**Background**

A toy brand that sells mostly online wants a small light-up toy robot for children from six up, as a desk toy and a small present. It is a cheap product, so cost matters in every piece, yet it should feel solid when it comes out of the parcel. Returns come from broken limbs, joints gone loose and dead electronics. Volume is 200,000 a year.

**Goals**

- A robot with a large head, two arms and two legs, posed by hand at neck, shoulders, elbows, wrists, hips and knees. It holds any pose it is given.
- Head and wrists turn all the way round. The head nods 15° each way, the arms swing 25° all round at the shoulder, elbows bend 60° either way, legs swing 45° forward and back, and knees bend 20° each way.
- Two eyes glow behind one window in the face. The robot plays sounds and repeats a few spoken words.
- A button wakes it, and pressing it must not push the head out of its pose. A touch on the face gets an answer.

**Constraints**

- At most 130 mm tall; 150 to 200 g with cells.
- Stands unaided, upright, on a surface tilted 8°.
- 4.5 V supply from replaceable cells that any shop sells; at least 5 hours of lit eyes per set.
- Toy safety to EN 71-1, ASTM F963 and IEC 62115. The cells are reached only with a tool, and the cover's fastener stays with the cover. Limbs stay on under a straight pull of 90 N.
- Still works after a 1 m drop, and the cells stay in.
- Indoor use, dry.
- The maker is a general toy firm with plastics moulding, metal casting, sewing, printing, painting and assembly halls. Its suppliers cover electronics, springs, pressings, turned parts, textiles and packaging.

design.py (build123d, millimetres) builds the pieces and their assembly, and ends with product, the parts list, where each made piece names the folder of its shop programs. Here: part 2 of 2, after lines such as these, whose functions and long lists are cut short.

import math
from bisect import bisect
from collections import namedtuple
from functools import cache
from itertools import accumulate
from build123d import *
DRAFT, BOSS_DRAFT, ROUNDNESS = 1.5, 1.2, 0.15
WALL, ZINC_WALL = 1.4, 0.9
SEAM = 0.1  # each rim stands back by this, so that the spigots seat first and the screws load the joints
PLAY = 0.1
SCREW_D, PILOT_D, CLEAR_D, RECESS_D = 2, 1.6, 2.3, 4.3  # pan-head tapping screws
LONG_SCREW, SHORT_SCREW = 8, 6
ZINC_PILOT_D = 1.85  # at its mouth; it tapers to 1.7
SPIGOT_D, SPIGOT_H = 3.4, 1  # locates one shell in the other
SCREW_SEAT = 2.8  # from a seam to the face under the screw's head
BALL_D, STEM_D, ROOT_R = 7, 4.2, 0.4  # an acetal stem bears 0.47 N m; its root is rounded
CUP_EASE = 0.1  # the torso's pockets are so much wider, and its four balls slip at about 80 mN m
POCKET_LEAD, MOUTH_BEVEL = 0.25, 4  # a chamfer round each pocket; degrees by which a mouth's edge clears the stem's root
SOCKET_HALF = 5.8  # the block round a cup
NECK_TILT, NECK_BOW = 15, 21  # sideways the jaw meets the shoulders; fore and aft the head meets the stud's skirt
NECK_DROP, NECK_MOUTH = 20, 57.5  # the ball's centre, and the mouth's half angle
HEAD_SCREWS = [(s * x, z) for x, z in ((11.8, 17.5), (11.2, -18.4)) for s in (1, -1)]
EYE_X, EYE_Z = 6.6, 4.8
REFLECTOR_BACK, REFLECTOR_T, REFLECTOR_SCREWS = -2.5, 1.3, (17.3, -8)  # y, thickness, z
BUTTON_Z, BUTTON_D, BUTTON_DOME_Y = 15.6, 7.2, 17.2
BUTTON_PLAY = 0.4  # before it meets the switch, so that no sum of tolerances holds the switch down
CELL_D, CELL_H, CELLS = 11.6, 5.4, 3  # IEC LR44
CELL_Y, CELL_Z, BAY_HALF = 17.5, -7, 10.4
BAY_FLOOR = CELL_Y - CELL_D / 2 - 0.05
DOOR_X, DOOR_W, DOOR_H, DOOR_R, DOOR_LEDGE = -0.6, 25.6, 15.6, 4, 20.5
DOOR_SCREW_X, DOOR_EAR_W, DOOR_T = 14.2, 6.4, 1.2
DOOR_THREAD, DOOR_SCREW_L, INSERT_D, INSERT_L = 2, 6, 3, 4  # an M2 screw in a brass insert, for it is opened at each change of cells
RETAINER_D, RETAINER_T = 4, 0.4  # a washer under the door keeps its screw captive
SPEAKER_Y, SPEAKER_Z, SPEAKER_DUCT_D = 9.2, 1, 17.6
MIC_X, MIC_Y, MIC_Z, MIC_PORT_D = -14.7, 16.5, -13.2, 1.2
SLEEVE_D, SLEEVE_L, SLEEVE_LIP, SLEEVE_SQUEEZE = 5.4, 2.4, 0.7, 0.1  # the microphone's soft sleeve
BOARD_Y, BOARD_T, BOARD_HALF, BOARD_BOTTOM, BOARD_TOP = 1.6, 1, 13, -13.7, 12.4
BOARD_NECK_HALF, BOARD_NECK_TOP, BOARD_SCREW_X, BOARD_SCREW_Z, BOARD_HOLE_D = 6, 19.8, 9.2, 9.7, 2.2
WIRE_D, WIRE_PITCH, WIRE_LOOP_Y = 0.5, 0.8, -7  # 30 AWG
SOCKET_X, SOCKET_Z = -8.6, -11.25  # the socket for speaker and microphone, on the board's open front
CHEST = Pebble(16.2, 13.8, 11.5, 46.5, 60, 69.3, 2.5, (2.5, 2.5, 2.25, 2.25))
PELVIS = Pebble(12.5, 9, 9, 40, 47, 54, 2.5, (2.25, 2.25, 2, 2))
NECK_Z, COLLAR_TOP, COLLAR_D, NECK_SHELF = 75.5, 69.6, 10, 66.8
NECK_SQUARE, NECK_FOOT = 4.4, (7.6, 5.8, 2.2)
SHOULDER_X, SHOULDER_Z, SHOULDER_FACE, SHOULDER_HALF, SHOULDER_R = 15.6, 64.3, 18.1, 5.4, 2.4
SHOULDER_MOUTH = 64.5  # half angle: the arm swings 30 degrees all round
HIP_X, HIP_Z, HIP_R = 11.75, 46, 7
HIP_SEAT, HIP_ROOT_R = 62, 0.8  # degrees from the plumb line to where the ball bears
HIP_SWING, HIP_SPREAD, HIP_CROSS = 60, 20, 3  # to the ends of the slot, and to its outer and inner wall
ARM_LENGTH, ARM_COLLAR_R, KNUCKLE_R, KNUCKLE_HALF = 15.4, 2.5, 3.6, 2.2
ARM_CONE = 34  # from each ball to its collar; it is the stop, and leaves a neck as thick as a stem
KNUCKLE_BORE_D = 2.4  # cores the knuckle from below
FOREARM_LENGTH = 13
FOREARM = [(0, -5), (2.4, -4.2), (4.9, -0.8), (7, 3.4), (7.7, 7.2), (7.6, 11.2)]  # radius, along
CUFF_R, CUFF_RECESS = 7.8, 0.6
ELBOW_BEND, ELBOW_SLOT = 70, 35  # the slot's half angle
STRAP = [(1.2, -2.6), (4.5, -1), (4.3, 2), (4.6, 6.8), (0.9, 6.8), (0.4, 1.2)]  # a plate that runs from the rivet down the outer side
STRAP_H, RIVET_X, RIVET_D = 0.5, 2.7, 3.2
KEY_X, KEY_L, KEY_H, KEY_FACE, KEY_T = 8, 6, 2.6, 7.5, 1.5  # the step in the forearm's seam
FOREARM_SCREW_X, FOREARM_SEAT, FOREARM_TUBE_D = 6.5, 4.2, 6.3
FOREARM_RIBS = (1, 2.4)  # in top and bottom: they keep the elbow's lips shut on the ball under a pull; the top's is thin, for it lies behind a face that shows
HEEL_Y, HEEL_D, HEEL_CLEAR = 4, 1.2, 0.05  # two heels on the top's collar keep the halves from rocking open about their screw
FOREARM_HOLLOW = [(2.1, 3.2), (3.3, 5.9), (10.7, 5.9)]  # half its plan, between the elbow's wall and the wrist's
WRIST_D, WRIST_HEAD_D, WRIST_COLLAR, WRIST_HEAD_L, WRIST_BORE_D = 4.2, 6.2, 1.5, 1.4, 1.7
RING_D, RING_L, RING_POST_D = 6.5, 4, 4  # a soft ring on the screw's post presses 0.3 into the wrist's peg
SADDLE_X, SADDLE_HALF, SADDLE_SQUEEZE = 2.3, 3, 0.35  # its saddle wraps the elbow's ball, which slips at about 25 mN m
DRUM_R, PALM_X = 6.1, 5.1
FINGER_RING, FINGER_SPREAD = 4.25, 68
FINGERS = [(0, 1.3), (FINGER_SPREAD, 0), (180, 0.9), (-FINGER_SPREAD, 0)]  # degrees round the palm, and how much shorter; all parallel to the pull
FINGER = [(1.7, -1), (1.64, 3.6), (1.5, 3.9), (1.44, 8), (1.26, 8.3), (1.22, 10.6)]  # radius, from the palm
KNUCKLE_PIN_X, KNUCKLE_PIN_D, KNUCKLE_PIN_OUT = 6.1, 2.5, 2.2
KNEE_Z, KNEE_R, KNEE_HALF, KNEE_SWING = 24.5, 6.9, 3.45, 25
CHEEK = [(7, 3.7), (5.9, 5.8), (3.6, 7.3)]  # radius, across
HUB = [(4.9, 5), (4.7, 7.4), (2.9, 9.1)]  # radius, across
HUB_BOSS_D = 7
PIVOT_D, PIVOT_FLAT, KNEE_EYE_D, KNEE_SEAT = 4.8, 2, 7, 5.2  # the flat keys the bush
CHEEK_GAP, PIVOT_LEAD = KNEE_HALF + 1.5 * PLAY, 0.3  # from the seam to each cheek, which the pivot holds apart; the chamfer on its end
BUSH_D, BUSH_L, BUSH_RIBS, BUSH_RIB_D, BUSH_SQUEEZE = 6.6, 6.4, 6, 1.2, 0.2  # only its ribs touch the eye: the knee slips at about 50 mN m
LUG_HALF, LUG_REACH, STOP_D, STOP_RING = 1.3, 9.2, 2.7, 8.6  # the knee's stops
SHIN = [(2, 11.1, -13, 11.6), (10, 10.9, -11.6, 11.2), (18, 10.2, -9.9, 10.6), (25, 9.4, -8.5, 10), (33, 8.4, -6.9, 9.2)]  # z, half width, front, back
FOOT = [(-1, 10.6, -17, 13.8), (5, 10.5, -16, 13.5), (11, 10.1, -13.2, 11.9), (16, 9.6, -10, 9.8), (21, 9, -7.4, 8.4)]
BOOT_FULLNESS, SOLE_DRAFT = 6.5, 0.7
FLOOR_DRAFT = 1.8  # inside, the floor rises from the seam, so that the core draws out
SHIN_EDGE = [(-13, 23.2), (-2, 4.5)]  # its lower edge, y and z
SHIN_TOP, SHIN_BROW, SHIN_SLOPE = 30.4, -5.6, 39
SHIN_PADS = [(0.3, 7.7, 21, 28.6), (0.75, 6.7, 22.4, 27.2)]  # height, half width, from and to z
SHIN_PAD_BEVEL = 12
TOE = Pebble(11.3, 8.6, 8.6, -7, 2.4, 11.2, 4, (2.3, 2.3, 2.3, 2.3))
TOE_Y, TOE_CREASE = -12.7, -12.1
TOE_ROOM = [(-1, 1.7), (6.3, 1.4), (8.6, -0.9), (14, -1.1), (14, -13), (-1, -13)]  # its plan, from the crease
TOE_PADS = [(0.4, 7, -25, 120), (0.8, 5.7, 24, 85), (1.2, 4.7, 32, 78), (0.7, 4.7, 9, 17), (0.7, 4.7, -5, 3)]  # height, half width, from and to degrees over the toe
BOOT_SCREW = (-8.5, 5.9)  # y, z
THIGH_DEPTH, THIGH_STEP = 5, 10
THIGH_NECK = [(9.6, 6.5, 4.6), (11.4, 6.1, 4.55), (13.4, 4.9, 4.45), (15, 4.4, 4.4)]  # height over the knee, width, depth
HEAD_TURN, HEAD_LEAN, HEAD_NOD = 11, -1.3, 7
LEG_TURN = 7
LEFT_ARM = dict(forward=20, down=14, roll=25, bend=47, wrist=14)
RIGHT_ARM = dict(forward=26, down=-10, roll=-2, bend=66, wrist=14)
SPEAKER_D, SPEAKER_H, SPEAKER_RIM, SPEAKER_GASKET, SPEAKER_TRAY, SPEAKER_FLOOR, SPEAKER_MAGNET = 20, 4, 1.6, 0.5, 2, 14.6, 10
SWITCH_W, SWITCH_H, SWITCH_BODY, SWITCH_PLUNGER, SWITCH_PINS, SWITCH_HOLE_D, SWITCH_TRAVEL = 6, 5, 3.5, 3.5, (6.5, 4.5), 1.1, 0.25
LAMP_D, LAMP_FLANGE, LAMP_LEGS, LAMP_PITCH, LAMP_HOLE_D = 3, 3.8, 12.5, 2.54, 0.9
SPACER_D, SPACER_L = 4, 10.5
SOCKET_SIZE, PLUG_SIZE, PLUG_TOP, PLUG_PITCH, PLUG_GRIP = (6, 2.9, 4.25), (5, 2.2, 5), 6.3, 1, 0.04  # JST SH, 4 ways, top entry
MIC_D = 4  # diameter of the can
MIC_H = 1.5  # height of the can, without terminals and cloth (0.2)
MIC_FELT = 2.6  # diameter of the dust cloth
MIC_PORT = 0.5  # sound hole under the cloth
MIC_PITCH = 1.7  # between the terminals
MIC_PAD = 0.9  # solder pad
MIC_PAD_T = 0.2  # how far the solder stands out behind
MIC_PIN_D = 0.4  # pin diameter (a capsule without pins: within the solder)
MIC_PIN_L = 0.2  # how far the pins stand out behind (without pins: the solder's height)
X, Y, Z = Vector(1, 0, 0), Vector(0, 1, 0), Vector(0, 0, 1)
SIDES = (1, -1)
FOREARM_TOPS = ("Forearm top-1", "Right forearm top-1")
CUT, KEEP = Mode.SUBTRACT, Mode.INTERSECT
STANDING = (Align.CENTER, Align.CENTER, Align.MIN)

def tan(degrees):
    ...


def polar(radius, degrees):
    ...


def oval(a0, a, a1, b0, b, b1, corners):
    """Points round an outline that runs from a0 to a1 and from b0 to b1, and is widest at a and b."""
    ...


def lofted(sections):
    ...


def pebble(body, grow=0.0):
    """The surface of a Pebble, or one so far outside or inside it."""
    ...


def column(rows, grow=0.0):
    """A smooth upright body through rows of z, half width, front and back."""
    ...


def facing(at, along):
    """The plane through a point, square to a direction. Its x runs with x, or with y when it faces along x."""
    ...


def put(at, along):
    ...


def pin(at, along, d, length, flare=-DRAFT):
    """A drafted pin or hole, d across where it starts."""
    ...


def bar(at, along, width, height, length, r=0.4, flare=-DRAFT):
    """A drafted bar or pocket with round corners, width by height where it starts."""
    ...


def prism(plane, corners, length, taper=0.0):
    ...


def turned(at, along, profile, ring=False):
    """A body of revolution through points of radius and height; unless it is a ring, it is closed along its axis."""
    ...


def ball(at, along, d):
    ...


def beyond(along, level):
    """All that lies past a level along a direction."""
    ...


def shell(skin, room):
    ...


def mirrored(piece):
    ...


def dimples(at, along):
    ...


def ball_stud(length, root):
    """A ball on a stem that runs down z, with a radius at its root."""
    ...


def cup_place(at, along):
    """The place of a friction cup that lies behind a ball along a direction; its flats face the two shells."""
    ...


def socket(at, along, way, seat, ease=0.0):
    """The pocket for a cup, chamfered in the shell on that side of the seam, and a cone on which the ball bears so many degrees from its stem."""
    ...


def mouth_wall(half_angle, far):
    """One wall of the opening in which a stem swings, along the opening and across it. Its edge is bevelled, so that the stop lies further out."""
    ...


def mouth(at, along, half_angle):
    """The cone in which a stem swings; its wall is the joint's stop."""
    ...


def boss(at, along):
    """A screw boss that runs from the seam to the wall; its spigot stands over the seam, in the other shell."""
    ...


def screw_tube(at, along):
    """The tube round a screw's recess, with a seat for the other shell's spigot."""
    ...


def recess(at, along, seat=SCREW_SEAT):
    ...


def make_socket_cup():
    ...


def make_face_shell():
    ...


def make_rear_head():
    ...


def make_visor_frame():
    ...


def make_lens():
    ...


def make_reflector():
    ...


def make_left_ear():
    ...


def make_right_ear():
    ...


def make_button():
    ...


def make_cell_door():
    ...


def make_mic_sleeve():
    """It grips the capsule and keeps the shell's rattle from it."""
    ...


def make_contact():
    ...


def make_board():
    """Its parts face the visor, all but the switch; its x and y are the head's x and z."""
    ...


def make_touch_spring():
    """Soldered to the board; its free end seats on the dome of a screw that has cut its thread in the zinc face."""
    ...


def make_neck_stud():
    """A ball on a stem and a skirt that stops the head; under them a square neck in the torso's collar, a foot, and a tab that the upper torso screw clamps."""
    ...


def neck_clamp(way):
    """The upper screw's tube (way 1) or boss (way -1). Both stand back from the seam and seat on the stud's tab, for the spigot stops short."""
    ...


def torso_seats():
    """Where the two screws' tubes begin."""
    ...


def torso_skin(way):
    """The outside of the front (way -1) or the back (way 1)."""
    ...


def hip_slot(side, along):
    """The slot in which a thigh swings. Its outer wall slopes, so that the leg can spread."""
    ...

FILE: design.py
@cache
def torso_room(way):
    along = Y * way
    with BuildPart() as room:
        add(pebble(CHEST, -ZINC_WALL))
        add(pebble(PELVIS, -ZINC_WALL))
        add(beyond(-along, -SEAM))
        add(bar((0, way * SEAM, NECK_SHELF + 2), along, COLLAR_D, 4, 12, flare=0.6), mode=CUT)
        add([neck_clamp(way), (screw_tube if way > 0 else boss)(torso_seats()[1], along)], mode=CUT)
        for s in SIDES:
            shoulder, hip = Vector(s * SHOULDER_X, 0, SHOULDER_Z), Vector(s * HIP_X, 0, HIP_Z)
            cell = bar(shoulder + Vector(0, 0, 0.2), along, 8, 8, 15, flare=-1)
            add(bar(shoulder + along * SEAM, along, 2 * SOCKET_HALF, 2 * SOCKET_HALF, 14, flare=1) - cell, mode=CUT)
            add(pin(hip + along * SEAM, along, 2 * SOCKET_HALF, 14, 1), mode=CUT)
            for cutter in (socket(shoulder, X * -s, way, SHOULDER_MOUTH + MOUTH_BEVEL + 2, CUP_EASE), mouth(shoulder, X * s, SHOULDER_MOUTH),
                           socket(hip, Z, way, HIP_SEAT, CUP_EASE), hip_slot(s, along)):
                add(cutter)
        add(bar((0, 0, NECK_SHELF - 0.5), Z, NECK_SQUARE + 2 * PLAY, NECK_SQUARE + 2 * PLAY, 5, r=0.1, flare=0))
    return room.part


def make_torso_front():
    return shell(torso_skin(-1), torso_room(-1))


def make_torso_back():
    return shell(torso_skin(1), torso_room(1))


# ================================================================ Arms
def knuckle_bore():
    return pin((ARM_LENGTH / 2, 0, KNUCKLE_R - 2), -Z, KNUCKLE_BORE_D, 2 * KNUCKLE_R, 2)


def make_upper_arm():
    """A dumbbell: the shoulder's ball, a knuckle, and the elbow's ball."""
    middle, notch = ARM_LENGTH / 2, polar(BALL_D / 2, ARM_CONE)
    with BuildPart() as arm:
        with BuildSketch(Plane.XY.rotated((40, 0, 0))) as side:
            with BuildLine():
                ThreePointArc((-BALL_D / 2, 0), (0, BALL_D / 2), notch)
                Polyline(notch, (ARM_COLLAR_R / tan(ARM_CONE), ARM_COLLAR_R), (middle - KNUCKLE_HALF - 0.2, ARM_COLLAR_R), (middle - KNUCKLE_HALF, KNUCKLE_R - 0.6))
                mirror(about=Plane.YZ.offset(middle))
                ThreePointArc((middle - KNUCKLE_HALF, KNUCKLE_R - 0.6), (middle, KNUCKLE_R), (middle + KNUCKLE_HALF, KNUCKLE_R - 0.6))
                Line((-BALL_D / 2, 0), (ARM_LENGTH + BALL_D / 2, 0))
            make_face()
            fillet(side.vertices().filter_by(lambda v: abs(v.Y - notch[1]) < 0.01), ROOT_R)
        revolve(axis=Axis.X)
        add([*dimples((0, 0, 0), Z), *dimples((ARM_LENGTH, 0, 0), Z), knuckle_bore()], mode=CUT)
    return arm.part


def forearm_body(way, grow=0.0):
    with BuildPart() as body:
        with BuildSketch(Plane.XY.rotated((-90 * way, 0, 0))):
            with BuildLine():
                side = Spline(*[(x - grow * (x < 0), r + grow * (r > 0)) for r, x in FOREARM])
                rim = ThreePointArc(side @ 1, (FOREARM_LENGTH - 1, CUFF_R + grow), (FOREARM_LENGTH, CUFF_R - 1 + grow))
                Polyline(rim @ 1, (FOREARM_LENGTH + 0.2, 0), side @ 0)
            make_face()
        revolve(axis=Axis.X)
    return body.part


@cache
def forearm_skin(way):
    """The outside of the left arm's top (way 1) or of the bottom (way -1)."""
    with BuildPart() as skin:
        add(forearm_body(way))
        if way > 0:
            add(forearm_body(way, STRAP_H) & prism(Plane.XY.offset(-1), STRAP, 10, 1))
            add(ball((RIVET_X, 0, FOREARM[3][0] - 0.9), X, RIVET_D))
        else:
            add(recess((FOREARM_SCREW_X, 0, 0), -Z, FOREARM_SEAT), mode=CUT)
    return skin.part


def elbow_slot(way):
    """The slot round the back of the forearm, in which the upper arm swings; its ends are the elbow's stops."""
    end = [(-x, y) for x, y in mouth_wall(ELBOW_BEND + ARM_CONE + 1, 15)]
    cheek = mouth_wall(ELBOW_SLOT, 14)
    with BuildPart() as slot:
        for z in (-10, 10):
            with BuildSketch(Plane.XY.offset(z)):
                with Locations((-way * z * tan(1), 0)):
                    plan = [*end, (-14, end[-1][1])]
                    Polygon(*plan, *[(x, -y) for x, y in plan[::-1]], align=None)
        loft(ruled=True)
        add(turned((0, 0, 0), Z, cheek + [(r, -z) for r, z in cheek[::-1]], ring=True), mode=KEEP)
    return slot.part


def forearm_key(side, thick, grow=0.0):
    return bar((KEY_X, side * (KEY_FACE - KEY_T / 2), -1), Z, KEY_L + 2 * grow, thick, KEY_H + 1 + 2 * grow, r=0.2, flare=-3)


@cache
def forearm_room(way):
    along, cuff = Z * way, FOREARM_LENGTH - CUFF_RECESS
    collar, head, neck = cuff - WRIST_COLLAR, WRIST_HEAD_D / 2 + PLAY, WRIST_D / 2 + PLAY
    wrist = [(0, collar - WRIST_HEAD_L - 0.3), (head, collar - WRIST_HEAD_L - 0.2), (head, collar - 0.03), (neck, collar), (neck, cuff), (DRUM_R + 0.2, cuff + 0.1), (DRUM_R + 0.3, cuff + 2)]
    post, floor = Vector(FOREARM_SCREW_X, 0, -RING_L / 2 - SPIGOT_H), RING_L / 2 + PLAY
    with BuildPart() as room:
        add(forearm_body(way, -WALL))
        add(prism(Plane.XY.offset(-way), [(x, -y) for x, y in FOREARM_HOLLOW] + FOREARM_HOLLOW[::-1], 9 * way, 1), mode=KEEP)
        add(pin((FOREARM_SCREW_X, 0, way * floor), along, RING_POST_D + 0.8 if way > 0 else FOREARM_TUBE_D, 6, 1), mode=CUT)  # the ring lies between these two
        add(bar((FOREARM_SCREW_X, 0, way * (floor + 0.3)), along, 12, FOREARM_RIBS[way < 0], 6, flare=1), mode=CUT)  # ties the post or the tube to both walls
        add(elbow_slot(way))
        add(ball((0, 0, 0), Z, BALL_D + PLAY))
        add(beyond(-along, -SEAM))
        add(turned((0, 0, 0), X, wrist))
        if way > 0:
            add(pin(post, Z, RING_POST_D - PLAY, RING_L + 2 * SPIGOT_H, 0.7), mode=CUT)
            add(pin(post, Z, PILOT_D + 0.05, FOREARM[4][0] - WALL - post.Z - 0.2, -0.5))
            add([forearm_key(s, KEY_T + 2 * WALL, PLAY) for s in SIDES])
            add([pin((collar + WRIST_COLLAR / 2, s * HEEL_Y, HEEL_CLEAR - SEAM), Z, HEEL_D, 1, DRAFT) for s in SIDES], mode=CUT)
        else:
            add(pin((FOREARM_SCREW_X, 0, 0), -Z, RING_POST_D + 2 * PLAY, -post.Z, -0.7))
            add(pin((FOREARM_SCREW_X, 0, 0), -Z, CLEAR_D, FOREARM_SEAT + 0.5, 0))
            add([forearm_key(s, KEY_T) for s in SIDES], mode=CUT)
    return room.part


def make_forearm_top():
    return shell(forearm_skin(1), forearm_room(1))


def make_right_forearm_top():
    return mirrored(make_forearm_top())


def make_forearm_bottom():
    return shell(forearm_skin(-1), forearm_room(-1))


def ring_skin():
    """A ring with a saddle toward the elbow."""
    reach = FOREARM_SCREW_X - SADDLE_X
    with BuildPart() as skin:
        add(bar((-reach / 2, 0, -RING_L / 2), Z, reach, 2 * SADDLE_HALF, RING_L, flare=-0.6))
        add(turned((0, 0, 0), Z, [(RING_D / 2 + 0.02, -RING_L / 2), (RING_D / 2 - 0.02, RING_L / 2 - 0.3), (RING_D / 2 - 0.3, RING_L / 2)]))
        add(pin((-FOREARM_SCREW_X, 0, -RING_L / 2), Z, BALL_D - 2 * SADDLE_SQUEEZE - 0.04, RING_L, 0.6), mode=CUT)
    return skin.part


def ring_room():
    return pin((0, 0, -RING_L / 2 - 1), Z, RING_POST_D + 0.06, RING_L + 2, -0.6)


def make_friction_ring():
    return shell(ring_skin(), ring_room())


def finger(short):
    """Three stepped segments and a round tip, along z."""
    *_, (r, end) = side = [(r, z - short * max(z, 0) / FINGER[-1][1]) for r, z in FINGER]
    with BuildPart() as part:
        with BuildSketch(Plane.XZ.rotated((0, 0, 40))):
            with BuildLine():
                Polyline((0, end + r), (0, side[0][1]), *side)
                RadiusArc((r, end), (0, end + r), -r)
            make_face()
        revolve(axis=Axis.Z)
    return part.part


def wrist_bore():
    return pin((PALM_X - 1.6, 0, 0), -X, WRIST_BORE_D, 18, 1)


def make_hand():
    """About the cuff's face: a headed peg, the wrist drum, three fingers and a thumb."""
    collar = -CUFF_RECESS - WRIST_COLLAR - 0.05
    end = collar - WRIST_HEAD_L
    with BuildPart() as hand:
        add(turned((0, 0, 0), X, [(WRIST_HEAD_D / 2 - 0.3, end), (WRIST_HEAD_D / 2, end + 0.3), (WRIST_HEAD_D / 2, collar - 0.03), (WRIST_D / 2, collar), (WRIST_D / 2, 0.05 - CUFF_RECESS),
                                  (DRUM_R, 0.2 - CUFF_RECESS), (DRUM_R - 0.1, PALM_X - 0.7), (DRUM_R - 0.6, PALM_X - 0.2), (0, PALM_X + 0.2)]))
        add(wrist_bore(), mode=CUT)
        for angle, short in FINGERS:
            z, y = polar(FINGER_RING, angle)
            add(put((PALM_X, y, z), X) * finger(short))
        z, y = polar(FINGER_RING, FINGER_SPREAD)
        add([pin((PALM_X + KNUCKLE_PIN_X, s * y, z), Y * s, KNUCKLE_PIN_D, KNUCKLE_PIN_OUT, -5) for s in SIDES])
    return hand.part


# ================================================================ Legs
def side_prism(corners, reach=14, taper=1.0):
    """A side view of y and z, drawn outward from the boot's seam."""
    return prism(Plane.YZ.offset(-1), corners, reach + 1, taper)


def toe(grow=0.0):
    return Pos(0, TOE_Y, 0) * pebble(TOE, grow)


def under_collar(less):
    """All below the boot's top, which slopes away behind the knee."""
    brow = SHIN_BROW - less / 3
    return side_prism([(-30, -5), (20, -5), (20, SHIN_TOP - less - (20 - brow) * tan(SHIN_SLOPE)), (brow, SHIN_TOP - less), (-30, SHIN_TOP - less)])


def over_sole(height, draft):
    """All above a plane that is so high at the seam and rises away from it."""
    return prism(Plane.XZ.offset(-30), [(-4, height - 4 * tan(draft)), (15, height + 15 * tan(draft)), (15, 40), (-4, 40)], 60)


def shin_side(less):
    """All above the shin guard's lower edge."""
    (y0, z0), (y1, z1) = SHIN_EDGE
    return side_prism([(y0, z0 + 2 * less), (y1 + less / 2, z1 + less), (15, z1 + less), (15, 32), (y0, 32)])


def shin_pad(height, half, low, high):
    """A flat pad on the shin's sloping front, with bevelled edges."""
    (z0, _, y0, _), (z1, _, y1, _) = SHIN[2:4]
    slope, middle = (y1 - y0) / (z1 - z0), (low + high) / 2
    return bar((0, y0 + slope * (middle - z0) - height, middle), (0, 1, -slope), 2 * half, high - low, 2.6, r=0.5, flare=SHIN_PAD_BEVEL)


def toe_pad(height, half, low, high):
    fan = [(TOE_Y - y, TOE.waist + z) for y, z in (polar(3, low), polar(18, low + 2), polar(18, (low + high) / 2), polar(18, high - 2), polar(3, high))]
    with BuildPart() as pad:
        add(toe(height))
        add(turned((0, TOE_Y, TOE.waist), X, [(TOE.front + height + half + 2, -2), (TOE.front + height - 3, half + 3)]), mode=KEEP)
        add(side_prism(fan), mode=KEEP)
    return pad.part


@cache
def boot_body():
    """The outside of a boot's half toward +x."""
    (y0, z0), (y1, z1) = SHIN_EDGE
    with BuildPart() as cap:
        add(toe())
        for pad in TOE_PADS:
            add(toe_pad(*pad))
        add(side_prism([(-25, -3), (TOE_CREASE, -3), (TOE_CREASE, 15), (-25, 15)]), mode=KEEP)
    with BuildPart() as body:
        add(column(FOOT))
        add(column(SHIN) & shin_side(0))
        add(column(SHIN, 0.3) & side_prism([(y0 - 0.2, z0), (y1 - 0.2, z1), (y1 + 1.3, z1 - 0.3), (y0 + 1, z0)]))  # the bead along the shin's edge
        for pad in SHIN_PADS:
            add(shin_pad(*pad))
        add(under_collar(0), mode=KEEP)
        add(cap.part)
        with BuildSketch(Plane.XY.offset(KNEE_Z)):
            with BuildLine():
                cheek = ThreePointArc(*[(x, r) for r, x in CHEEK])
                Polyline(cheek @ 0, (-1, CHEEK[0][0] + 0.1), (-1, 0), (CHEEK[2][1], 0), cheek @ 1)
            make_face()
        revolve(axis=Axis((0, 0, KNEE_Z), X))
        add(turned((0, 0, KNEE_Z), X, HUB))
        add(over_sole(0, SOLE_DRAFT), mode=KEEP)
    return body.part


def boot_skin(inner):
    """The half that faces the other boot (inner) takes the screws' heads. The outer half's pivot reaches over the seam and seats on the inner cheek."""
    with BuildPart() as skin:
        add(boot_body())
        if inner:
            add([recess((0, *BOOT_SCREW), X), recess((0, 0, KNEE_Z), X, KNEE_SEAT)], mode=CUT)
        else:
            end = PIVOT_D / 2 - PIVOT_LEAD
            add(turned((0, 0, KNEE_Z), -X, [(end + 1, 0), (end + 1, CHEEK_GAP - 1), (end, CHEEK_GAP)]))
    return skin.part


def keyed(at, along, grow, length):
    """The knee's pivot or the bush's bore, from its narrow end: round, with a flat toward the heel."""
    with BuildPart() as part:
        add(pin(at, along, PIVOT_D + 2 * grow, length, 0.5))
        add(bar(at, along, 2 * (PIVOT_FLAT + grow), PIVOT_D + 2, length, flare=0.5) + bar(facing(at, along).from_local_coords((-PIVOT_FLAT, 0, 0)), along, PIVOT_D, PIVOT_D + 1, length, flare=0), mode=KEEP)
    return part.part


@cache
def boot_room(inner):
    knee, gap = Vector(0, 0, KNEE_Z), CHEEK_GAP
    stop = KNEE_SWING + math.degrees(math.asin((LUG_HALF + STOP_D / 2) / STOP_RING))
    (dz, dy), half = polar(14, KNEE_SWING + 2), THIGH_DEPTH / 2 + 0.5
    with BuildPart() as room:
        add(column(FOOT, -ZINC_WALL))
        add(column(SHIN, -ZINC_WALL) & shin_side(ZINC_WALL + 0.2))
        add(toe(-ZINC_WALL) & prism(Plane.XY.offset(-3), [(x, TOE_CREASE + y) for x, y in TOE_ROOM], 18))
        add(under_collar(ZINC_WALL + 0.3), mode=KEEP)
        add(over_sole(ZINC_WALL, FLOOR_DRAFT), mode=KEEP)
        add(beyond(-X, -SEAM))
        add(pin(knee - X, X, 2 * KNEE_R + 0.8, gap + 1, -1))
        add(side_prism([(-half, KNEE_Z), (half, KNEE_Z), (half + dy, KNEE_Z + dz), (-half - dy, KNEE_Z + dz)], gap))
        add(pin(knee + X * gap, X, HUB_BOSS_D, 8, 1), mode=CUT)
        add([pin((SEAM, s * polar(STOP_RING, stop)[1], KNEE_Z - polar(STOP_RING, stop)[0]), X, STOP_D, 11, 0.8) for s in SIDES], mode=CUT)
        add((screw_tube if inner else boss)((0, *BOOT_SCREW), X), mode=CUT)
        if inner:
            add(pin(knee, X, CLEAR_D, KNEE_SEAT + 0.5, 0))
        else:
            add(keyed(knee - X * gap, X, -0.03, 2 * gap + 1), mode=CUT)
            add(pin(knee - X * gap, X, ZINC_PILOT_D, LONG_SCREW, -0.6))
    return room.part


def make_left_outer_boot():
    return shell(boot_skin(False), boot_room(False))


def make_right_inner_boot():
    return shell(boot_skin(True), boot_room(True))


def make_right_outer_boot():
    return mirrored(make_left_outer_boot())


def make_left_inner_boot():
    return mirrored(make_right_inner_boot())


def make_thigh():
    """The knee's disc with its stop lug, a tapering neck, and the hip's ball."""
    length, eye = HIP_Z - KNEE_Z, KNEE_EYE_D / 2
    with BuildPart() as thigh:
        add(turned((0, 0, 0), X, [(KNEE_R - 0.1, -KNEE_HALF), (KNEE_R, 0), (KNEE_R - 0.1, KNEE_HALF)]))
        half, edge = THIGH_DEPTH / 2, THIGH_DEPTH / 2 - 0.08
        add(prism(Plane.XY.offset(4), [(KNEE_HALF, edge), (0, half), (-KNEE_HALF, edge), (-KNEE_HALF, -edge), (0, -half), (KNEE_HALF, -edge)], THIGH_STEP - 4))
        add(lofted([[(p.X, p.Y, z) for p in oval(-width / 2, 0, width / 2, -depth / 2, 0, depth / 2, [3] * 4)] for z, width, depth in THIGH_NECK]))
        add(Pos(0, 0, length) * ball_stud(length - THIGH_NECK[-1][0] + 1, HIP_ROOT_R))
        add(dimples((0, 0, length), X), mode=CUT)
        add(bar((0, 0, -LUG_REACH), Z, 4, 2 * LUG_HALF, 3, flare=0))
        add(turned((0, 0, 0), X, [(eye + 0.4, -KNEE_HALF - 0.1), (eye + 0.04, 0.3 - KNEE_HALF), (eye, 0), (eye + 0.04, KNEE_HALF - 0.3), (eye + 0.4, KNEE_HALF + 0.1)]), mode=CUT)
        add([bar((s * (KNEE_HALF + 0.1), 0, 7.4), X * -s, 2.4, 3.8, 2.7, r=1, flare=-2) for s in SIDES], mode=CUT)  # core pockets
    return thigh.part


def bush_skin():
    end, rib = BUSH_L / 2, BUSH_RIB_D / 2
    ring = KNEE_EYE_D / 2 + BUSH_SQUEEZE - rib
    with BuildPart() as skin:
        add(pin((0, 0, -end), Z, BUSH_D + 0.06, BUSH_L, -0.55))
        add([turned((*polar(ring, 360 * (k + 0.5) / BUSH_RIBS), 0), Z, [(rib + 0.03, -end), (rib - 0.02, end - 0.8), (0.1, end - 0.1)]) for k in range(BUSH_RIBS)])
    return skin.part


def bush_room():
    return keyed((0, 0, BUSH_L / 2 + 0.5), -Z, -0.03, BUSH_L + 1)


def make_knee_bush():
    """A soft sleeve on the boot's pivot. The thigh's eye squeezes its ribs, which bulge into the room between them."""
    return shell(bush_skin(), bush_room())


# ================================================================ Bought parts
def make_screw(length):
    r = SCREW_D / 2
    with BuildPart() as screw:
        add(turned((0, 0, 0), Z, [(0.2, -length), (r, 1.6 - length), (r, 0), (1.9, 0), (1.9, 0.96), (1.3, 1.66)]))
        with Locations((0, 0, 1.66)):
            Box(2, 0.45, 1.6, mode=CUT)
            Box(0.45, 2, 1.6, mode=CUT)
    return screw.part


def make_door_screw():
    r = DOOR_THREAD / 2
    with BuildPart() as screw:
        add(turned((0, 0, 0), Z, [(r - 0.24, -DOOR_SCREW_L), (r, 0.24 - DOOR_SCREW_L), (r, 0), (2, 0), (2, 0.72), (1.2, 1.6)]))
        with Locations((0, 0, 1.6)):
            Box(2, 0.45, 1.6, mode=CUT)
            Box(0.45, 2, 1.6, mode=CUT)
    return screw.part


def make_insert():
    with BuildPart() as insert:
        with BuildSketch():
            Circle(INSERT_D / 2)
            Circle(DOOR_THREAD / 2, mode=CUT)
        extrude(amount=-INSERT_L)
    return insert.part


def make_cell():
    with BuildPart() as cell:
        Cylinder(CELL_D / 2, CELL_H - 0.4, align=STANDING)
        fillet(cell.edges().filter_by(GeomType.CIRCLE), 0.4)
        Cylinder(4.5, CELL_H, align=STANDING)  # the minus cap
    return cell.part


def make_lamp():
    with BuildPart() as lamp:
        Cylinder(LAMP_FLANGE / 2, 1, align=STANDING)
        Cylinder(LAMP_D / 2, 5.16, align=STANDING)
        fillet(lamp.edges().sort_by(Axis.Z)[-1], 1.45)
        with Locations(*[(s * LAMP_PITCH / 2, 0, -LAMP_LEGS) for s in SIDES]):
            Box(0.5, 0.5, LAMP_LEGS, align=STANDING)
    return lamp.part


def make_lamp_spacer():
    with BuildPart() as spacer:
        with BuildSketch():
            Circle(SPACER_D / 2)
            with GridLocations(LAMP_PITCH, 1, 2, 1):
                Circle(LAMP_HOLE_D / 2, mode=CUT)
        extrude(amount=SPACER_L)
    return spacer.part


def make_plug(less=0.0):
    """It stands in its socket; a rib off its middle keys it."""
    width, depth, height = PLUG_SIZE
    with BuildPart() as plug:
        with Locations((0, 0, PLUG_TOP - height)):
            Box(width - less, depth, height, align=STANDING)
            with Locations((PLUG_PITCH, depth / 2, 0)):
                Box(0.6, 0.4, height, align=STANDING)
    return plug.part


def make_socket():
    with BuildPart() as socket_body:
        Box(*SOCKET_SIZE, align=STANDING)
        add(make_plug(PLUG_GRIP), mode=CUT)
    return socket_body.part

def make_speaker_basket():
    a, b, g = SPEAKER_D / 2 - SPEAKER_RIM - 0.8, SPEAKER_FLOOR / 2, -SPEAKER_GASKET
    with BuildPart() as basket:
        add(turned((0, 0, 0), Z, [(0, -SPEAKER_TRAY), (b, -SPEAKER_TRAY), (a, g), (SPEAKER_D / 2, g), (SPEAKER_D / 2, g - 0.5), (a + 0.5, g - 0.5), (b + 0.4, -SPEAKER_TRAY - 0.5), (0, -SPEAKER_TRAY - 0.5)]))
        with PolarLocations((SPEAKER_MAGNET + SPEAKER_FLOOR) / 4, 6):
            Cylinder(0.8, 10, mode=CUT)
        with Locations((0, 0, -SPEAKER_H)):
            Cylinder(SPEAKER_MAGNET / 2, SPEAKER_H - SPEAKER_TRAY, align=STANDING)
        fillet(basket.edges().group_by(Axis.Z)[0], 0.5)
    return basket.part


def make_speaker_cone():
    a, g, c = SPEAKER_D / 2 - SPEAKER_RIM, -SPEAKER_GASKET, SPEAKER_MAGNET * 0.36
    under = [(a - 0.02, g), (a - 0.8, g), (a - 1.5, g + 0.14), (a - 2.2, g), (c, 0.6 - SPEAKER_TRAY), (c / 2, 1.3 - SPEAKER_TRAY), (0, 1.5 - SPEAKER_TRAY)]
    with BuildPart() as cone:
        add(turned((0, 0, 0), Z, under + [(r, z + 0.25) for r, z in under[::-1]], ring=True))
    return cone.part


def make_speaker_gasket():
    with BuildPart() as gasket:
        with BuildSketch():
            Circle(SPEAKER_D / 2)
            Circle(SPEAKER_D / 2 - SPEAKER_RIM, mode=CUT)
        extrude(amount=-SPEAKER_GASKET)
    return gasket.part


def make_speaker_terminals():
    with BuildPart() as terminals:
        with Locations((0, -(SPEAKER_FLOOR + SPEAKER_MAGNET) / 4, -SPEAKER_TRAY - 0.8)):
            Box(3.8, 1.7, 0.6)
            with Locations((-1, 0, -0.4), (1, 0, -0.4)):
                Cylinder(0.68, 0.2)
    return terminals.part


def make_switch_body():
    reach = SWITCH_PINS[0] / 2
    with BuildPart() as body:
        Box(SWITCH_W, SWITCH_W, SWITCH_BODY, align=STANDING)
        with Locations((0, 0, SWITCH_BODY)):
            Cylinder(SWITCH_PLUNGER / 2 + 0.1, 2 * (0.8 + SWITCH_TRAVEL), mode=CUT)
        with GridLocations(*SWITCH_PINS, 2, 2):
            with Locations((0, 0, -3.5)):
                Box(0.3, 0.7, 4.8, align=STANDING)
        with Locations(*[(0, s * SWITCH_PINS[1] / 2, 1.15) for s in SIDES]):
            Box(2 * reach, 0.7, 0.3)
    return body.part


def make_switch_plunger():
    with BuildPart() as plunger:
        with Locations((0, 0, SWITCH_BODY - 0.8)):
            Cylinder(SWITCH_PLUNGER / 2, SWITCH_H - SWITCH_BODY + 0.8, align=STANDING)
        chamfer(plunger.faces().sort_by(Axis.Z)[-1].edges(), 0.15)
    return plunger.part


def make_mic_can():
    with BuildPart() as can:
        Cylinder(MIC_D / 2, MIC_H, align=(Align.CENTER, Align.CENTER, Align.MIN))
        fillet(can.edges().group_by(Axis.Z)[-1], 0.25)
        fillet(can.edges().group_by(Axis.Z)[0], 0.15)  # the edge is rolled over the board
        Cylinder(MIC_D / 2 - 0.6, 0.2, align=(Align.CENTER, Align.CENTER, Align.MIN), mode=Mode.SUBTRACT)
        with Locations((0, 0, 0.2)):
            Cylinder(MIC_D / 2 - 0.2, MIC_H - 0.4, align=(Align.CENTER, Align.CENTER, Align.MIN), mode=Mode.SUBTRACT)
        with Locations((0, 0, MIC_H)):
            Cylinder(MIC_PORT / 2, 1, mode=Mode.SUBTRACT)
    return can.part


def make_mic_cloth():
    with BuildPart() as cloth:
        with Locations((0, 0, MIC_H)):
            Cylinder(MIC_FELT / 2, 0.2, align=(Align.CENTER, Align.CENTER, Align.MIN))
    return cloth.part


def make_mic_board():
    with BuildPart() as board:
        with Locations((0, 0, 0.2)):
            Cylinder(MIC_D / 2 - 0.2, 0.4, align=(Align.CENTER, Align.CENTER, Align.MIN))
    return board.part


def make_mic_terminals():
    with BuildPart() as terminals:
        with Locations((-MIC_PITCH / 2, 0, 0.2), (MIC_PITCH / 2, 0, 0.2)):
            Cylinder(MIC_PAD / 2, MIC_PAD_T + 0.2, align=(Align.CENTER, Align.CENTER, Align.MAX))
            Cylinder(MIC_PIN_D / 2, MIC_PIN_L + 0.2, align=(Align.CENTER, Align.CENTER, Align.MAX))
        with Locations((MIC_PITCH / 2, 0, 0.2)):  # the track that joins ground to the can
            Box(MIC_D / 2 - 0.6 - MIC_PITCH / 2, MIC_PAD / 2, 0.05, align=(Align.MIN, Align.CENTER, Align.MAX))
    return terminals.part


def make_retainer():
    with BuildPart() as washer:
        with BuildSketch():
            Circle(RETAINER_D / 2)
            Circle(SCREW_D / 2, mode=CUT)  # sold with a bore of 1.7, which the thread opens
        extrude(amount=RETAINER_T)
    return washer.part


# ================================================================ Where everything stands
def arm_places(side, forward, down, roll, bend, wrist):
    """The places of the upper arm, the forearm and the hand."""
    upper = Pos(side * SHOULDER_X, 0, SHOULDER_Z) * Rot(0, 0, -forward if side > 0 else 180 + forward) * Rot(0, down, 0) * Rot(side * roll, 0, 0)
    fore = upper * Pos(ARM_LENGTH, 0, 0) * Rot(0, 0, -side * bend)
    return upper, fore, fore * Pos(FOREARM_LENGTH, 0, 0) * Rot(wrist, 0, 0)


def spot(place, *point):
    return list((place * Pos(*point)).position)


def heading(place, direction):
    return list((place * Pos(direction)).position - place.position)


def copies(name, *numbers):
    return [f"{name}-{n}" for n in numbers or (1,)]


def step(names, place, direction, travel):
    return {"put": names, "from": heading(place, direction), "travel": travel}


def wire(place, colour, leaves, points, arrives):
    """A lead inside the head, through points of the head."""
    points = [Vector(p) for p in points]
    ways = [leaves, *((b - a).normalized() + (c - b).normalized() for a, b, c in zip(points, points[1:], points[2:])), arrives]
    return {"d": WIRE_D, "finish": f"{colour} plastic", "through": [["head", spot(place, *p), heading(place, Vector(w).normalized())] for p, w in zip(points, ways)]}


def leads(place):
    """The four leads of the plug. They come round the board's edge and loop into the face, with length enough to hang outside the shell while the board goes in."""
    under, pole = SPEAKER_Y - SPEAKER_TRAY - 1.3 - WIRE_D / 2, SPEAKER_Z - (SPEAKER_FLOOR + SPEAKER_MAGNET) / 4
    pads = MIC_Y - SLEEVE_LIP - MIC_H - MIC_PAD_T
    starts = [("yellow", (-0.3, -0.3, -1), [(-1, under, pole), (-4, 4.4, -8.6), (-9, 3.9, SOCKET_Z), (-12, 3.8, SOCKET_Z)]),
              ("yellow", (-0.3, 0, -1), [(1, under, pole), (-2.6, 5.3, -9.2), (-8.6, 4.8, SOCKET_Z - 0.4), (-12.4, 4.6, SOCKET_Z)]),
              ("black", -Y, [(MIC_X + MIC_PITCH / 2, pads, MIC_Z), (MIC_X + 0.3, 9, MIC_Z + 0.5)]),
              ("red", -Y, [(MIC_X - MIC_PITCH / 2, pads, MIC_Z), (MIC_X - 1.1, 9, MIC_Z + 0.5)])]
    found = []
    for k, (colour, leaves, points) in enumerate(starts):
        edge, hole = -BOARD_HALF - (k + 1) * WIRE_PITCH, SOCKET_X + (k - 1.5) * PLUG_PITCH
        r = (hole - edge) / 2
        loop = [(edge, BOARD_Y), (edge, WIRE_LOOP_Y), (edge + r, WIRE_LOOP_Y - r), (hole, WIRE_LOOP_Y), (hole, BOARD_Y - PLUG_TOP)]
        found.append(wire(place, colour, leaves, points + [(x, y, SOCKET_Z) for x, y in loop], Y))
    return found


def swing(stem, centre, about):
    """How far an upper arm can turn about an axis before its cone meets the socket's mouth."""
    cone = SHOULDER_MOUTH - ARM_CONE - 0.5
    flat = stem - about * stem.dot(about)
    drawn = math.degrees(math.atan2(centre.cross(flat).dot(about), centre.dot(flat)))
    most = math.degrees(math.acos(polar(1, cone)[0] / flat.length))
    return [math.ceil(-most - drawn), math.floor(most - drawn)]


def arm_joints(name, n, side, upper, fore, wrist, bend):
    stem = Vector(heading(upper, X))
    return [
        {"name": f"{name} shoulder", "type": "ball", "on": "torso", "moves": f"{name} upper arm", "at": spot(upper, 0, 0, 0), "axis": [1, 0, 0],  # it turns all round
         "range": {"tilt": swing(stem, X * side, Z), "lean": swing(stem, X * side, -Y)}, "after": {f"{name} elbow": -bend}, "holds_by": [f"Socket cup-{n + 1}", f"Upper arm-{n}"]},
        # The elbow is a ball in a slot: besides bending, the forearm can roll about the upper arm
        {"name": f"{name} elbow", "type": "hinge", "on": f"{name} upper arm", "moves": f"{name} forearm", "at": spot(fore, 0, 0, 0), "axis": heading(fore, Z * -side),
         "range": [-ELBOW_BEND - bend, ELBOW_BEND - bend], "holds_by": [f"Friction ring-{n}", f"Upper arm-{n}"]},
        {"name": f"{name} wrist", "type": "hinge", "on": f"{name} forearm", "moves": f"{name} hand", "at": spot(wrist, 0, 0, 0), "axis": heading(wrist, X),
         "holds_by": [f"Friction ring-{n}", f"Hand-{n}"]}]


def leg_joints(name, n, side, leg):
    spread = {f"{'right' if side > 0 else 'left'} hip.tilt": side * HIP_SPREAD}  # the other boot makes way
    return [
        {"name": f"{name} hip", "type": "ball", "on": "torso", "moves": f"{name} thigh", "at": spot(leg, 0, 0, HIP_Z), "axis": [0, 0, 1],  # it turns all round
         "range": {"tilt": sorted([side * HIP_CROSS, -side * HIP_SPREAD]), "lean": [-HIP_SWING, HIP_SWING]}, "after": spread, "lifted": True, "holds_by": [f"Socket cup-{n + 3}", f"Thigh-{n}"]},
        {"name": f"{name} knee", "type": "hinge", "on": f"{name} thigh", "moves": f"{name} boot", "at": spot(leg, 0, 0, KNEE_Z), "axis": heading(leg, X),
         "range": [-KNEE_SWING, KNEE_SWING], "after": spread, "lifted": True, "holds_by": [f"Knee bush-{n}", f"Thigh-{n}"]}]


def arm_steps(name, n, side, fore):
    return {"group": f"{name} arm", "steps": [
        {"put": [FOREARM_TOPS[n - 1]]}, step(copies("Friction ring", n), fore, -Z, 8), step(copies("Upper arm", n) + copies("Hand", n), fore, -Z, 16),
        step(copies("Forearm bottom", n), fore, -Z, 16),
        step(copies("Forearm screw", n), fore, -Z, 14), step(copies("Socket cup", n + 1), Pos(), X * -side, 8)]}


def leg_steps(name, n, side, leg):
    inward = X * -side
    return {"group": f"{name} leg", "steps": [
        {"put": copies(f"{name.title()} outer boot")}, step(copies("Knee bush", n), leg, inward, 12), step(copies("Thigh", n), leg, inward, 12),
        step(copies(f"{name.title()} inner boot"), leg, inward, 16), step(copies("Knee screw", n) + copies("Boot screw", n), leg, inward, 18),
        step(copies("Socket cup", n + 3), leg, Z, 8)]}


if __name__ == "__main__":
    head = Pos(0, 0, NECK_Z) * Rot(0, 0, HEAD_TURN) * Rot(0, HEAD_LEAN, 0) * Rot(HEAD_NOD, 0, 0) * Pos(0, 0, NECK_DROP)
    arms = [arm_places(1, **LEFT_ARM), arm_places(-1, **RIGHT_ARM)]
    legs = [Pos(s * HIP_X, 0, 0) * Rot(0, 0, LEG_TURN) for s in SIDES]
    board = head * put((0, BOARD_Y + BOARD_T, 0), -Y)
    switch = board * Pos(0, BUTTON_Z, 0) * Rot(0, 180, 0)
    speaker = head * Plane((0, SPEAKER_Y, SPEAKER_Z), x_dir=-X, z_dir=Y).location
    microphone = head * put((MIC_X, MIC_Y - SLEEVE_LIP - MIC_H, MIC_Z), Y)
    lead_socket = board * Pos(SOCKET_X, SOCKET_Z, BOARD_T)
    lamps = [board * Pos(s * EYE_X, EYE_Z, BOARD_T) for s in SIDES]
    contacts = [head * Plane((s * BAY_HALF, BAY_FLOOR, CELL_Z), x_dir=Z * s, z_dir=X * -s).location for s in SIDES]
    long_screw, short_screw, cup, cell, lamp, contact = make_screw(LONG_SCREW), make_screw(SHORT_SCREW), make_socket_cup(), make_cell(), make_lamp(), make_contact()
    upper_arm, forearm_bottom, hand, thigh, bush = make_upper_arm(), make_forearm_bottom(), make_hand(), make_thigh(), make_knee_bush()
    ring, spacer = make_friction_ring(), make_lamp_spacer()

    assembly = Compound(children=[
        Pos() * make_torso_back(),  # Torso back-1
        Pos() * make_torso_front(),  # Torso front-1
        *[put(at + Y * SCREW_SEAT, Y) * long_screw for at in torso_seats()],  # Torso screw
        Pos(0, 0, NECK_Z) * make_neck_stud(),  # Neck stud-1
        head * Pos(0, 0, -NECK_DROP) * cup,  # Socket cup-1
        *[cup_place((s * SHOULDER_X, 0, SHOULDER_Z), X * -s) * cup for s in SIDES],  # Socket cup
        *[Pos(s * HIP_X, 0, HIP_Z) * cup for s in SIDES],  # Socket cup
        head * make_face_shell(),  # Face shell-1
        head * make_rear_head(),  # Rear head shell-1
        *[head * put((x, SCREW_SEAT, z), Y) * long_screw for x, z in HEAD_SCREWS],  # Head screw
        head * make_left_ear(),  # Left ear cap-1
        head * make_right_ear(),  # Right ear cap-1
        head * make_visor_frame(),  # Visor frame-1
        head * make_lens(),  # Visor lens-1
        head * make_reflector(),  # Reflector-1
        *[place * Pos(0, 0, SPACER_L) * lamp for place in lamps],  # Eye LED
        *[place * spacer for place in lamps],  # Lamp spacer
        board * Pos(0, REFLECTOR_SCREWS[1], BOARD_T) * make_touch_spring(),  # Touch spring-1
        *[head * put((0, REFLECTOR_BACK, z), Y) * short_screw for z in REFLECTOR_SCREWS],  # Reflector screw
        board * make_board(),  # Board-1
        *[head * put((s * BOARD_SCREW_X, BOARD_Y, BOARD_SCREW_Z), -Y) * short_screw for s in SIDES],  # Board screw
        lead_socket * make_socket(),  # Lead socket-1
        lead_socket * make_plug(),  # Lead plug-1
        switch * make_switch_body(),  # Switch body-1
        switch * make_switch_plunger(),  # Switch plunger-1
        switch * Pos(0, 0, SWITCH_H) * make_button(),  # Button-1
        speaker * make_speaker_basket(),  # Speaker basket-1
        speaker * make_speaker_cone(),  # Speaker cone-1
        speaker * make_speaker_gasket(),  # Speaker gasket-1
        speaker * make_speaker_terminals(),  # Speaker terminals-1
        microphone * make_mic_can(),  # Microphone can-1
        microphone * make_mic_cloth(),  # Microphone cloth-1
        microphone * make_mic_board(),  # Microphone board-1
        microphone * make_mic_terminals(),  # Microphone terminals-1
        microphone * Pos(0, 0, MIC_H + SLEEVE_LIP) * make_mic_sleeve(),  # Microphone sleeve-1
        *[place * contact for place in contacts],  # Cell contact
        *[head * put(((CELLS / 2 - k) * CELL_H, CELL_Y, CELL_Z), -X) * cell for k in range(CELLS)],  # Cell
        head * put((DOOR_SCREW_X, DOOR_LEDGE, CELL_Z), -Y) * make_retainer(),  # Retaining washer-1
        head * put((DOOR_SCREW_X, DOOR_LEDGE - RETAINER_T, CELL_Z), Y) * make_insert(),  # Door insert-1
        head * make_cell_door(),  # Cell door-1
        head * put((DOOR_SCREW_X, DOOR_LEDGE + DOOR_T, CELL_Z), Y) * make_door_screw(),  # Door screw-1
        *[upper * upper_arm for upper, _, _ in arms],  # Upper arm
        arms[0][1] * make_forearm_top(),  # Forearm top-1
        arms[1][1] * Rot(0, 0, 180) * make_right_forearm_top(),  # Right forearm top-1
        *[fore * forearm_bottom for _, fore, _ in arms],  # Forearm bottom
        *[fore * put((FOREARM_SCREW_X, 0, -FOREARM_SEAT), -Z) * long_screw for _, fore, _ in arms],  # Forearm screw
        *[fore * put((FOREARM_SCREW_X, 0, 0), -Z) * ring for _, fore, _ in arms],  # Friction ring
        *[wrist * hand for _, _, wrist in arms],  # Hand
        *[leg * Pos(0, 0, KNEE_Z) * thigh for leg in legs],  # Thigh
        *[leg * put((0, 0, KNEE_Z), X * -s) * bush for s, leg in zip(SIDES, legs)],  # Knee bush
        legs[0] * make_left_outer_boot(),  # Left outer boot-1
        legs[0] * make_left_inner_boot(),  # Left inner boot-1
        legs[1] * make_right_outer_boot(),  # Right outer boot-1
        legs[1] * make_right_inner_boot(),  # Right inner boot-1
        *[leg * put((-s * KNEE_SEAT, 0, KNEE_Z), X * -s) * long_screw for s, leg in zip(SIDES, legs)],  # Knee screw
        *[leg * put((-s * SCREW_SEAT, *BOOT_SCREW), X * -s) * long_screw for s, leg in zip(SIDES, legs)],  # Boot screw
    ])

    LIME_PAINT, LIME, BLACK = "#a4d80c paint", "#a4d80c plastic", "#101210 plastic"
    SPEAKER, SWITCH = "small loudspeaker 20 x 4, 32 ohm, 0.25 W", "tactile switch 6 x 6 x 5, through-hole, 1 N"
    MICROPHONE = "electret microphone capsule 4 x 1.5, solder pads, -42 dB"
    LIMBS = (("left", 1, 1), ("right", 2, -1))  # name, number of its copies, side
    bends = (LEFT_ARM["bend"], RIGHT_ARM["bend"])
    speaker_parts = [f"Speaker {part}-1" for part in ("basket", "cone", "gasket", "terminals")]
    microphone_parts = [f"Microphone {part}-1" for part in ("can", "cloth", "board", "terminals")]
    made = {
        ("zinc", LIME_PAINT): ("Torso back", "Torso front", "Face shell", "Left outer boot", "Left inner boot", "Right outer boot", "Right inner boot"),
        ("ABS", LIME): ("Rear head shell", "Button", "Cell door", "Forearm top", "Right forearm top", "Forearm bottom"),
        ("ABS", BLACK): ("Left ear cap", "Right ear cap"),
        ("ABS", "#c4c6c8 paint"): ("Visor frame",),
        ("ABS", "#10d838 plastic"): ("Reflector",),
        ("PC", "#18e848 clear"): ("Visor lens",),  # a diffusing grade, so that the whole window glows
        ("PVC", BLACK): ("Hand",),  # plasticised to 90 Shore A, so that the fingers bend aside and don't break
        ("acetal (POM)", BLACK): ("Upper arm", "Thigh"),
        ("PA6-GF30", BLACK): ("Neck stud",),
        ("TPU", "white rubber"): ("Socket cup", "Knee bush", "Friction ring", "Microphone sleeve"),
        ("FR4", "green"): ("Board",),
    }

    product = {
        "name": "Light-up alloy toy robot",
        "yearly": 200000,
        "pieces": {
            **{name: {"folder": name.lower().replace(" ", "_"), "material": material, "finish": finish} for (material, finish), names in made.items() for name in names},
            "Cell contact": {"folder": "cell_contact", "material": "phosphor bronze", "finish": "nickel", "flexible": True},
            "Touch spring": {"folder": "touch_spring", "material": "spring steel", "finish": "tin"},
            **{f"{name} screw": {"bought": f"TAPPING {SCREW_D}x{LONG_SCREW}"} for name in ("Torso", "Head", "Forearm", "Knee", "Boot")},
            **{f"{name} screw": {"bought": f"TAPPING {SCREW_D}x{SHORT_SCREW}"} for name in ("Reflector", "Board")},
            "Door screw": {"bought": f"ISO7045 M{DOOR_THREAD}x{DOOR_SCREW_L}"},
            "Door insert": {"bought": f"INSERT M{DOOR_THREAD}x{INSERT_L}"},
            "Eye LED": {"bought": "green LED 3 mm, 20 mA, long leads", "material": "epoxy", "finish": "#c8ffd0 clear", "grams": 0.12},
            "Lamp spacer": {"bought": f"nylon spacer for a 3 mm lamp, {SPACER_D} x {SPACER_L}", "material": "PA6", "finish": "white plastic", "grams": 0.13},
            "Lead socket": {"bought": "board socket JST BM04B-SRSS-TB, 4 ways, 1 A", "material": "PA6", "finish": "white plastic", "grams": 0.1},
            "Lead plug": {"bought": "plug JST SHR-04V-S with four crimped leads, 1 A", "material": "PA6", "finish": "white plastic", "grams": 0.15},
            "Cell": {"bought": "button cell LR44, 1.5 V", "material": "steel", "finish": "nickel", "grams": 2},
            "Retaining washer": {"bought": "nylon retaining washer for 2 mm screws, 4 x 0.4", "material": "PA6", "finish": "white plastic", "grams": 0.005},
            "Microphone can": {"bought": MICROPHONE, "material": "aluminium", "finish": "aluminium", "grams": 0.03},
            "Microphone cloth": {"bought": MICROPHONE, "material": "polyester cloth", "finish": "black", "grams": 0.0003},
            "Microphone board": {"bought": MICROPHONE, "material": "glass epoxy board", "finish": "green", "grams": 0.015},
            "Microphone terminals": {"bought": MICROPHONE, "material": "tinned copper", "finish": "tin", "grams": 0.002},
            "Switch body": {"bought": SWITCH, "material": "PA6", "finish": "black plastic", "grams": 0.25},
            "Switch plunger": {"bought": SWITCH, "material": "acetal (POM)", "finish": "black plastic", "grams": 0.03},
            "Speaker basket": {"bought": SPEAKER, "material": "steel", "finish": "zinc steel", "grams": 2.4},
            "Speaker cone": {"bought": SPEAKER, "material": "PET", "finish": "black plastic", "grams": 0.08, "flexible": True},
            "Speaker gasket": {"bought": SPEAKER, "material": "card", "finish": "black", "grams": 0.04},
            "Speaker terminals": {"bought": SPEAKER, "material": "FR4", "finish": "tin", "grams": 0.01},
        },
        "bodies": {
            "torso": ["Torso back-1", "Torso front-1", "Neck stud-1", *copies("Torso screw", 1, 2), *copies("Socket cup", 2, 3, 4, 5)],
            "head": ["Face shell-1", "Rear head shell-1", "Left ear cap-1", "Right ear cap-1", "Visor frame-1", "Visor lens-1", "Reflector-1", "Touch spring-1", "Board-1", "Lead socket-1", "Lead plug-1",
                     "Switch body-1", "Microphone sleeve-1", "Cell door-1", "Door screw-1", "Door insert-1", "Retaining washer-1", "Socket cup-1", *speaker_parts, *microphone_parts, *copies("Head screw", 1, 2, 3, 4), *copies("Cell", 1, 2, 3),
                     *(f"{name}-{n}" for name in ("Eye LED", "Lamp spacer", "Reflector screw", "Board screw", "Cell contact") for n in (1, 2))],
            "button": ["Button-1"],
            "plunger": ["Switch plunger-1"],
            **{f"{name} {piece.lower()}": copies(piece, n) for name, n, _ in LIMBS for piece in ("Upper arm", "Hand", "Thigh")},
            **{f"{name} forearm": [FOREARM_TOPS[n - 1], f"Forearm bottom-{n}", f"Forearm screw-{n}", f"Friction ring-{n}"] for name, n, _ in LIMBS},
            **{f"{name} boot": [f"{name.title()} outer boot-1", f"{name.title()} inner boot-1", f"Knee bush-{n}", f"Knee screw-{n}", f"Boot screw-{n}"] for name, n, _ in LIMBS},
        },
        "joins": [
            *([part, "Board-1", "solder"] for part in (*copies("Eye LED", 1, 2), *copies("Cell contact", 1, 2), "Touch spring-1", "Lead socket-1", "Switch body-1")),
            *([f"Cell contact-{n}", "Rear head shell-1", "press"] for n in (1, 2)),
            ["Speaker gasket-1", "Rear head shell-1", "glue"], ["Door insert-1", "Rear head shell-1", "press"], ["Lead plug-1", "Lead socket-1", "press"],
            ["Microphone can-1", "Microphone sleeve-1", "press"], ["Microphone sleeve-1", "Rear head shell-1", "press"],
        ],
        "joints": [
            {"name": "neck", "type": "ball", "on": "torso", "moves": "head", "at": [0, 0, NECK_Z], "axis": [0, 0, 1],  # it turns all round
             "range": {"tilt": [-NECK_TILT, NECK_TILT], "lean": [HEAD_NOD - NECK_BOW, HEAD_NOD + NECK_BOW]},
             "after": {"neck.lean": HEAD_NOD}, "holds_by": ["Socket cup-1", "Neck stud-1"]},
            {"name": "button", "type": "slide", "on": "head", "moves": "button", "at": spot(switch, 0, 0, SWITCH_H), "axis": heading(switch, -Z), "range": [-BUTTON_PLAY, SWITCH_TRAVEL]},
            {"name": "plunger", "type": "slide", "on": "head", "moves": "plunger", "at": spot(switch, 0, 0, SWITCH_H), "axis": heading(switch, -Z), "range": [0, SWITCH_TRAVEL]},
            *(joint for limb, places, bend in zip(LIMBS, arms, bends) for joint in arm_joints(*limb, *places, bend)),
            *(joint for limb, leg in zip(LIMBS, legs) for joint in leg_joints(*limb, leg)),
        ],
        "stops": [
            {"joint": "button", "at": -BUTTON_PLAY, "between": ["Button-1", "Rear head shell-1"]},
            {"joint": "plunger", "at": SWITCH_TRAVEL, "between": ["Switch plunger-1", "Switch body-1"]},
            *({"joint": f"{name} elbow", "at": s * ELBOW_BEND - bend, "between": [f"Upper arm-{n}", FOREARM_TOPS[n - 1]]} for (name, n, _), bend in zip(LIMBS, bends) for s in SIDES),
            *({"joint": f"{name} knee", "at": s * KNEE_SWING, "between": [f"Thigh-{n}", f"{name.title()} outer boot-1"]} for name, n, _ in LIMBS for s in SIDES),
        ],
        "followers": [{"joint": "plunger", "between": ["Switch plunger-1", "Button-1"], "toward": -1}],  # the switch's own dome pushes both back
        # One rail: 4.5 V from three LR44 cells in series, a few uA asleep and 110 mA in peaks. No axis is driven, and no lead crosses a joint or a seam.
        # Cells: the contacts' pins are soldered in J1; D3 blocks reversed cells, and their own 9 ohm hold a short under 0.5 A, so there is no fuse.
        # Eyes: U1 through R1 and R2 to D1 and D2, which stand on the board, 5 mA each.
        # Speaker: U1 through the bridge amplifier U2, J2 and the yellow leads: 100 mA in peaks, 0.16 W.
        # Microphone: by J2 and the red and black leads to Q1, which gives U1 about 70 times its signal, round the middle of the rail.
        # Button: the switch SW1 is on the board; it wakes U1 and sends it to sleep.
        # Touch: the zinc face is the electrode and so is not grounded; through the lower reflector screw and the touch spring to J3 and U1.
        "cables": leads(head),
        "drives": [],  # every joint is posed by hand and held by friction
        "tools": [{"on": f"Hand-{n}", "at": spot(wrist, PALM_X + 6, 0, 0), "payload_kg": 0.005} for n, (_, _, wrist) in enumerate(arms, 1)],  # no load is rated: a pencil between the fingers
        # The plug's leads are soldered to speaker and microphone on the bench, before either goes in. The two contacts' pins are soldered from the board's open front.
        "order": [
            {"group": "board", "steps": [
                {"put": ["Board-1"]}, step(["Lead socket-1", "Touch spring-1"], head, -Y, 8), step(["Switch body-1", "Switch plunger-1"], head, Y, 8),
                step(copies("Lamp spacer", 1, 2), head, -Y, 8), step(copies("Eye LED", 1, 2), head, -Y, 16)]},
            {"group": "microphone", "steps": [{"put": ["Microphone sleeve-1"]}, step(microphone_parts, head, -Y, 6)]},
            {"group": "back", "steps": [
                {"put": ["Rear head shell-1"]}, step(["Door insert-1"], head, Y, 10), step(copies("Cell contact", 1, 2), head, Y, 26), step(speaker_parts, head, -Y, 14),
                step(["@microphone"], head, -Y, 24), step(["Button-1"], head, -Y, 24), step(["@board"], head, -Y, 12), step(copies("Board screw", 1, 2), head, -Y, 12),
                step(["Lead plug-1"], head, -Y, 8)]},
            {"group": "neck", "steps": [{"put": ["Neck stud-1"]}, step(["Socket cup-1"], head, Z, 8)]},
            {"group": "head", "steps": [
                {"put": ["Face shell-1"]}, step(["Visor frame-1"], head, Y, 26), step(["Visor lens-1"], head, Y, 26), step(["Reflector-1"], head, Y, 24),
                step(copies("Reflector screw", 1, 2), head, Y, 12),
                step(["Left ear cap-1"], head, X, 14), step(["Right ear cap-1"], head, -X, 14), step(["@neck"], head, Y, 10),
                step(["@back"], head, Y, 36), step(copies("Head screw", 1, 2, 3, 4), head, Y, 28),
                step(copies("Cell", 1, 3), head, Y, 18), step(["Cell-2"], head, Y, 18), step(["Retaining washer-1"], head, Y, 10),
                {"put": ["Cell door-1"], "turn": {"at": spot(head, DOOR_X - DOOR_W / 2, DOOR_LEDGE + 3.8, CELL_Z), "axis": heading(head, Z), "angle": 18},
                 "path": [heading(head, Vector(polar(0.9, 28))), heading(head, Vector(polar(14, 88)))]},
                step(["Door screw-1"], head, Y, 12)]},
            *(arm_steps(*limb, fore) for limb, (_, fore, _) in zip(LIMBS, arms)),
            *(leg_steps(*limb, leg) for limb, leg in zip(LIMBS, legs)),
            {"put": ["Torso front-1"]},
            *(step([f"@{group}"], Pos(), Y, 60) for group in ("right leg", "left leg", "left arm", "right arm", "head")),
            step(["Torso back-1"], Pos(), Y, 45), step(copies("Torso screw", 1, 2), Pos(), Y, 20),
        ],
        "show": [
            {"move": {"button": SWITCH_TRAVEL}, "seconds": 0.3},
            {"move": {"button": 0, "left hip.turn": -LEG_TURN, "right hip.turn": -LEG_TURN}, "light": True, "seconds": 0.3},
            {"move": {"neck.turn": -45, "neck.lean": 14, "left shoulder.turn": -70, "left elbow": 20, "right shoulder.turn": 45, "right elbow": -30}, "seconds": 1.2},
            {"move": {"neck.turn": 25, "left wrist": 180, "right wrist": -180, "left elbow": -35, "right shoulder.turn": -25}, "seconds": 1.2},
            {"move": {"left hip.lean": 35, "left knee": 20, "neck.tilt": 8}, "seconds": 0.9},
            {"move": {"left hip.lean": 0, "left knee": 0, "right hip.lean": 35, "right knee": 20, "neck.tilt": -8}, "seconds": 1},
            {"move": {"neck.turn": 0, "neck.lean": 0, "neck.tilt": 0, "left shoulder.turn": 0, "right shoulder.turn": 0, "left elbow": 0, "right elbow": 0,
                      "left wrist": 0, "right wrist": 0, "right hip.lean": 0, "right knee": 0}, "seconds": 0.9},
            {"move": {"left hip.turn": 0, "right hip.turn": 0}, "seconds": 0.2},
        ],
        "spec": {"grams": 175, "size": [None, None, 120], "volts": CELLS * 1.5},
    }
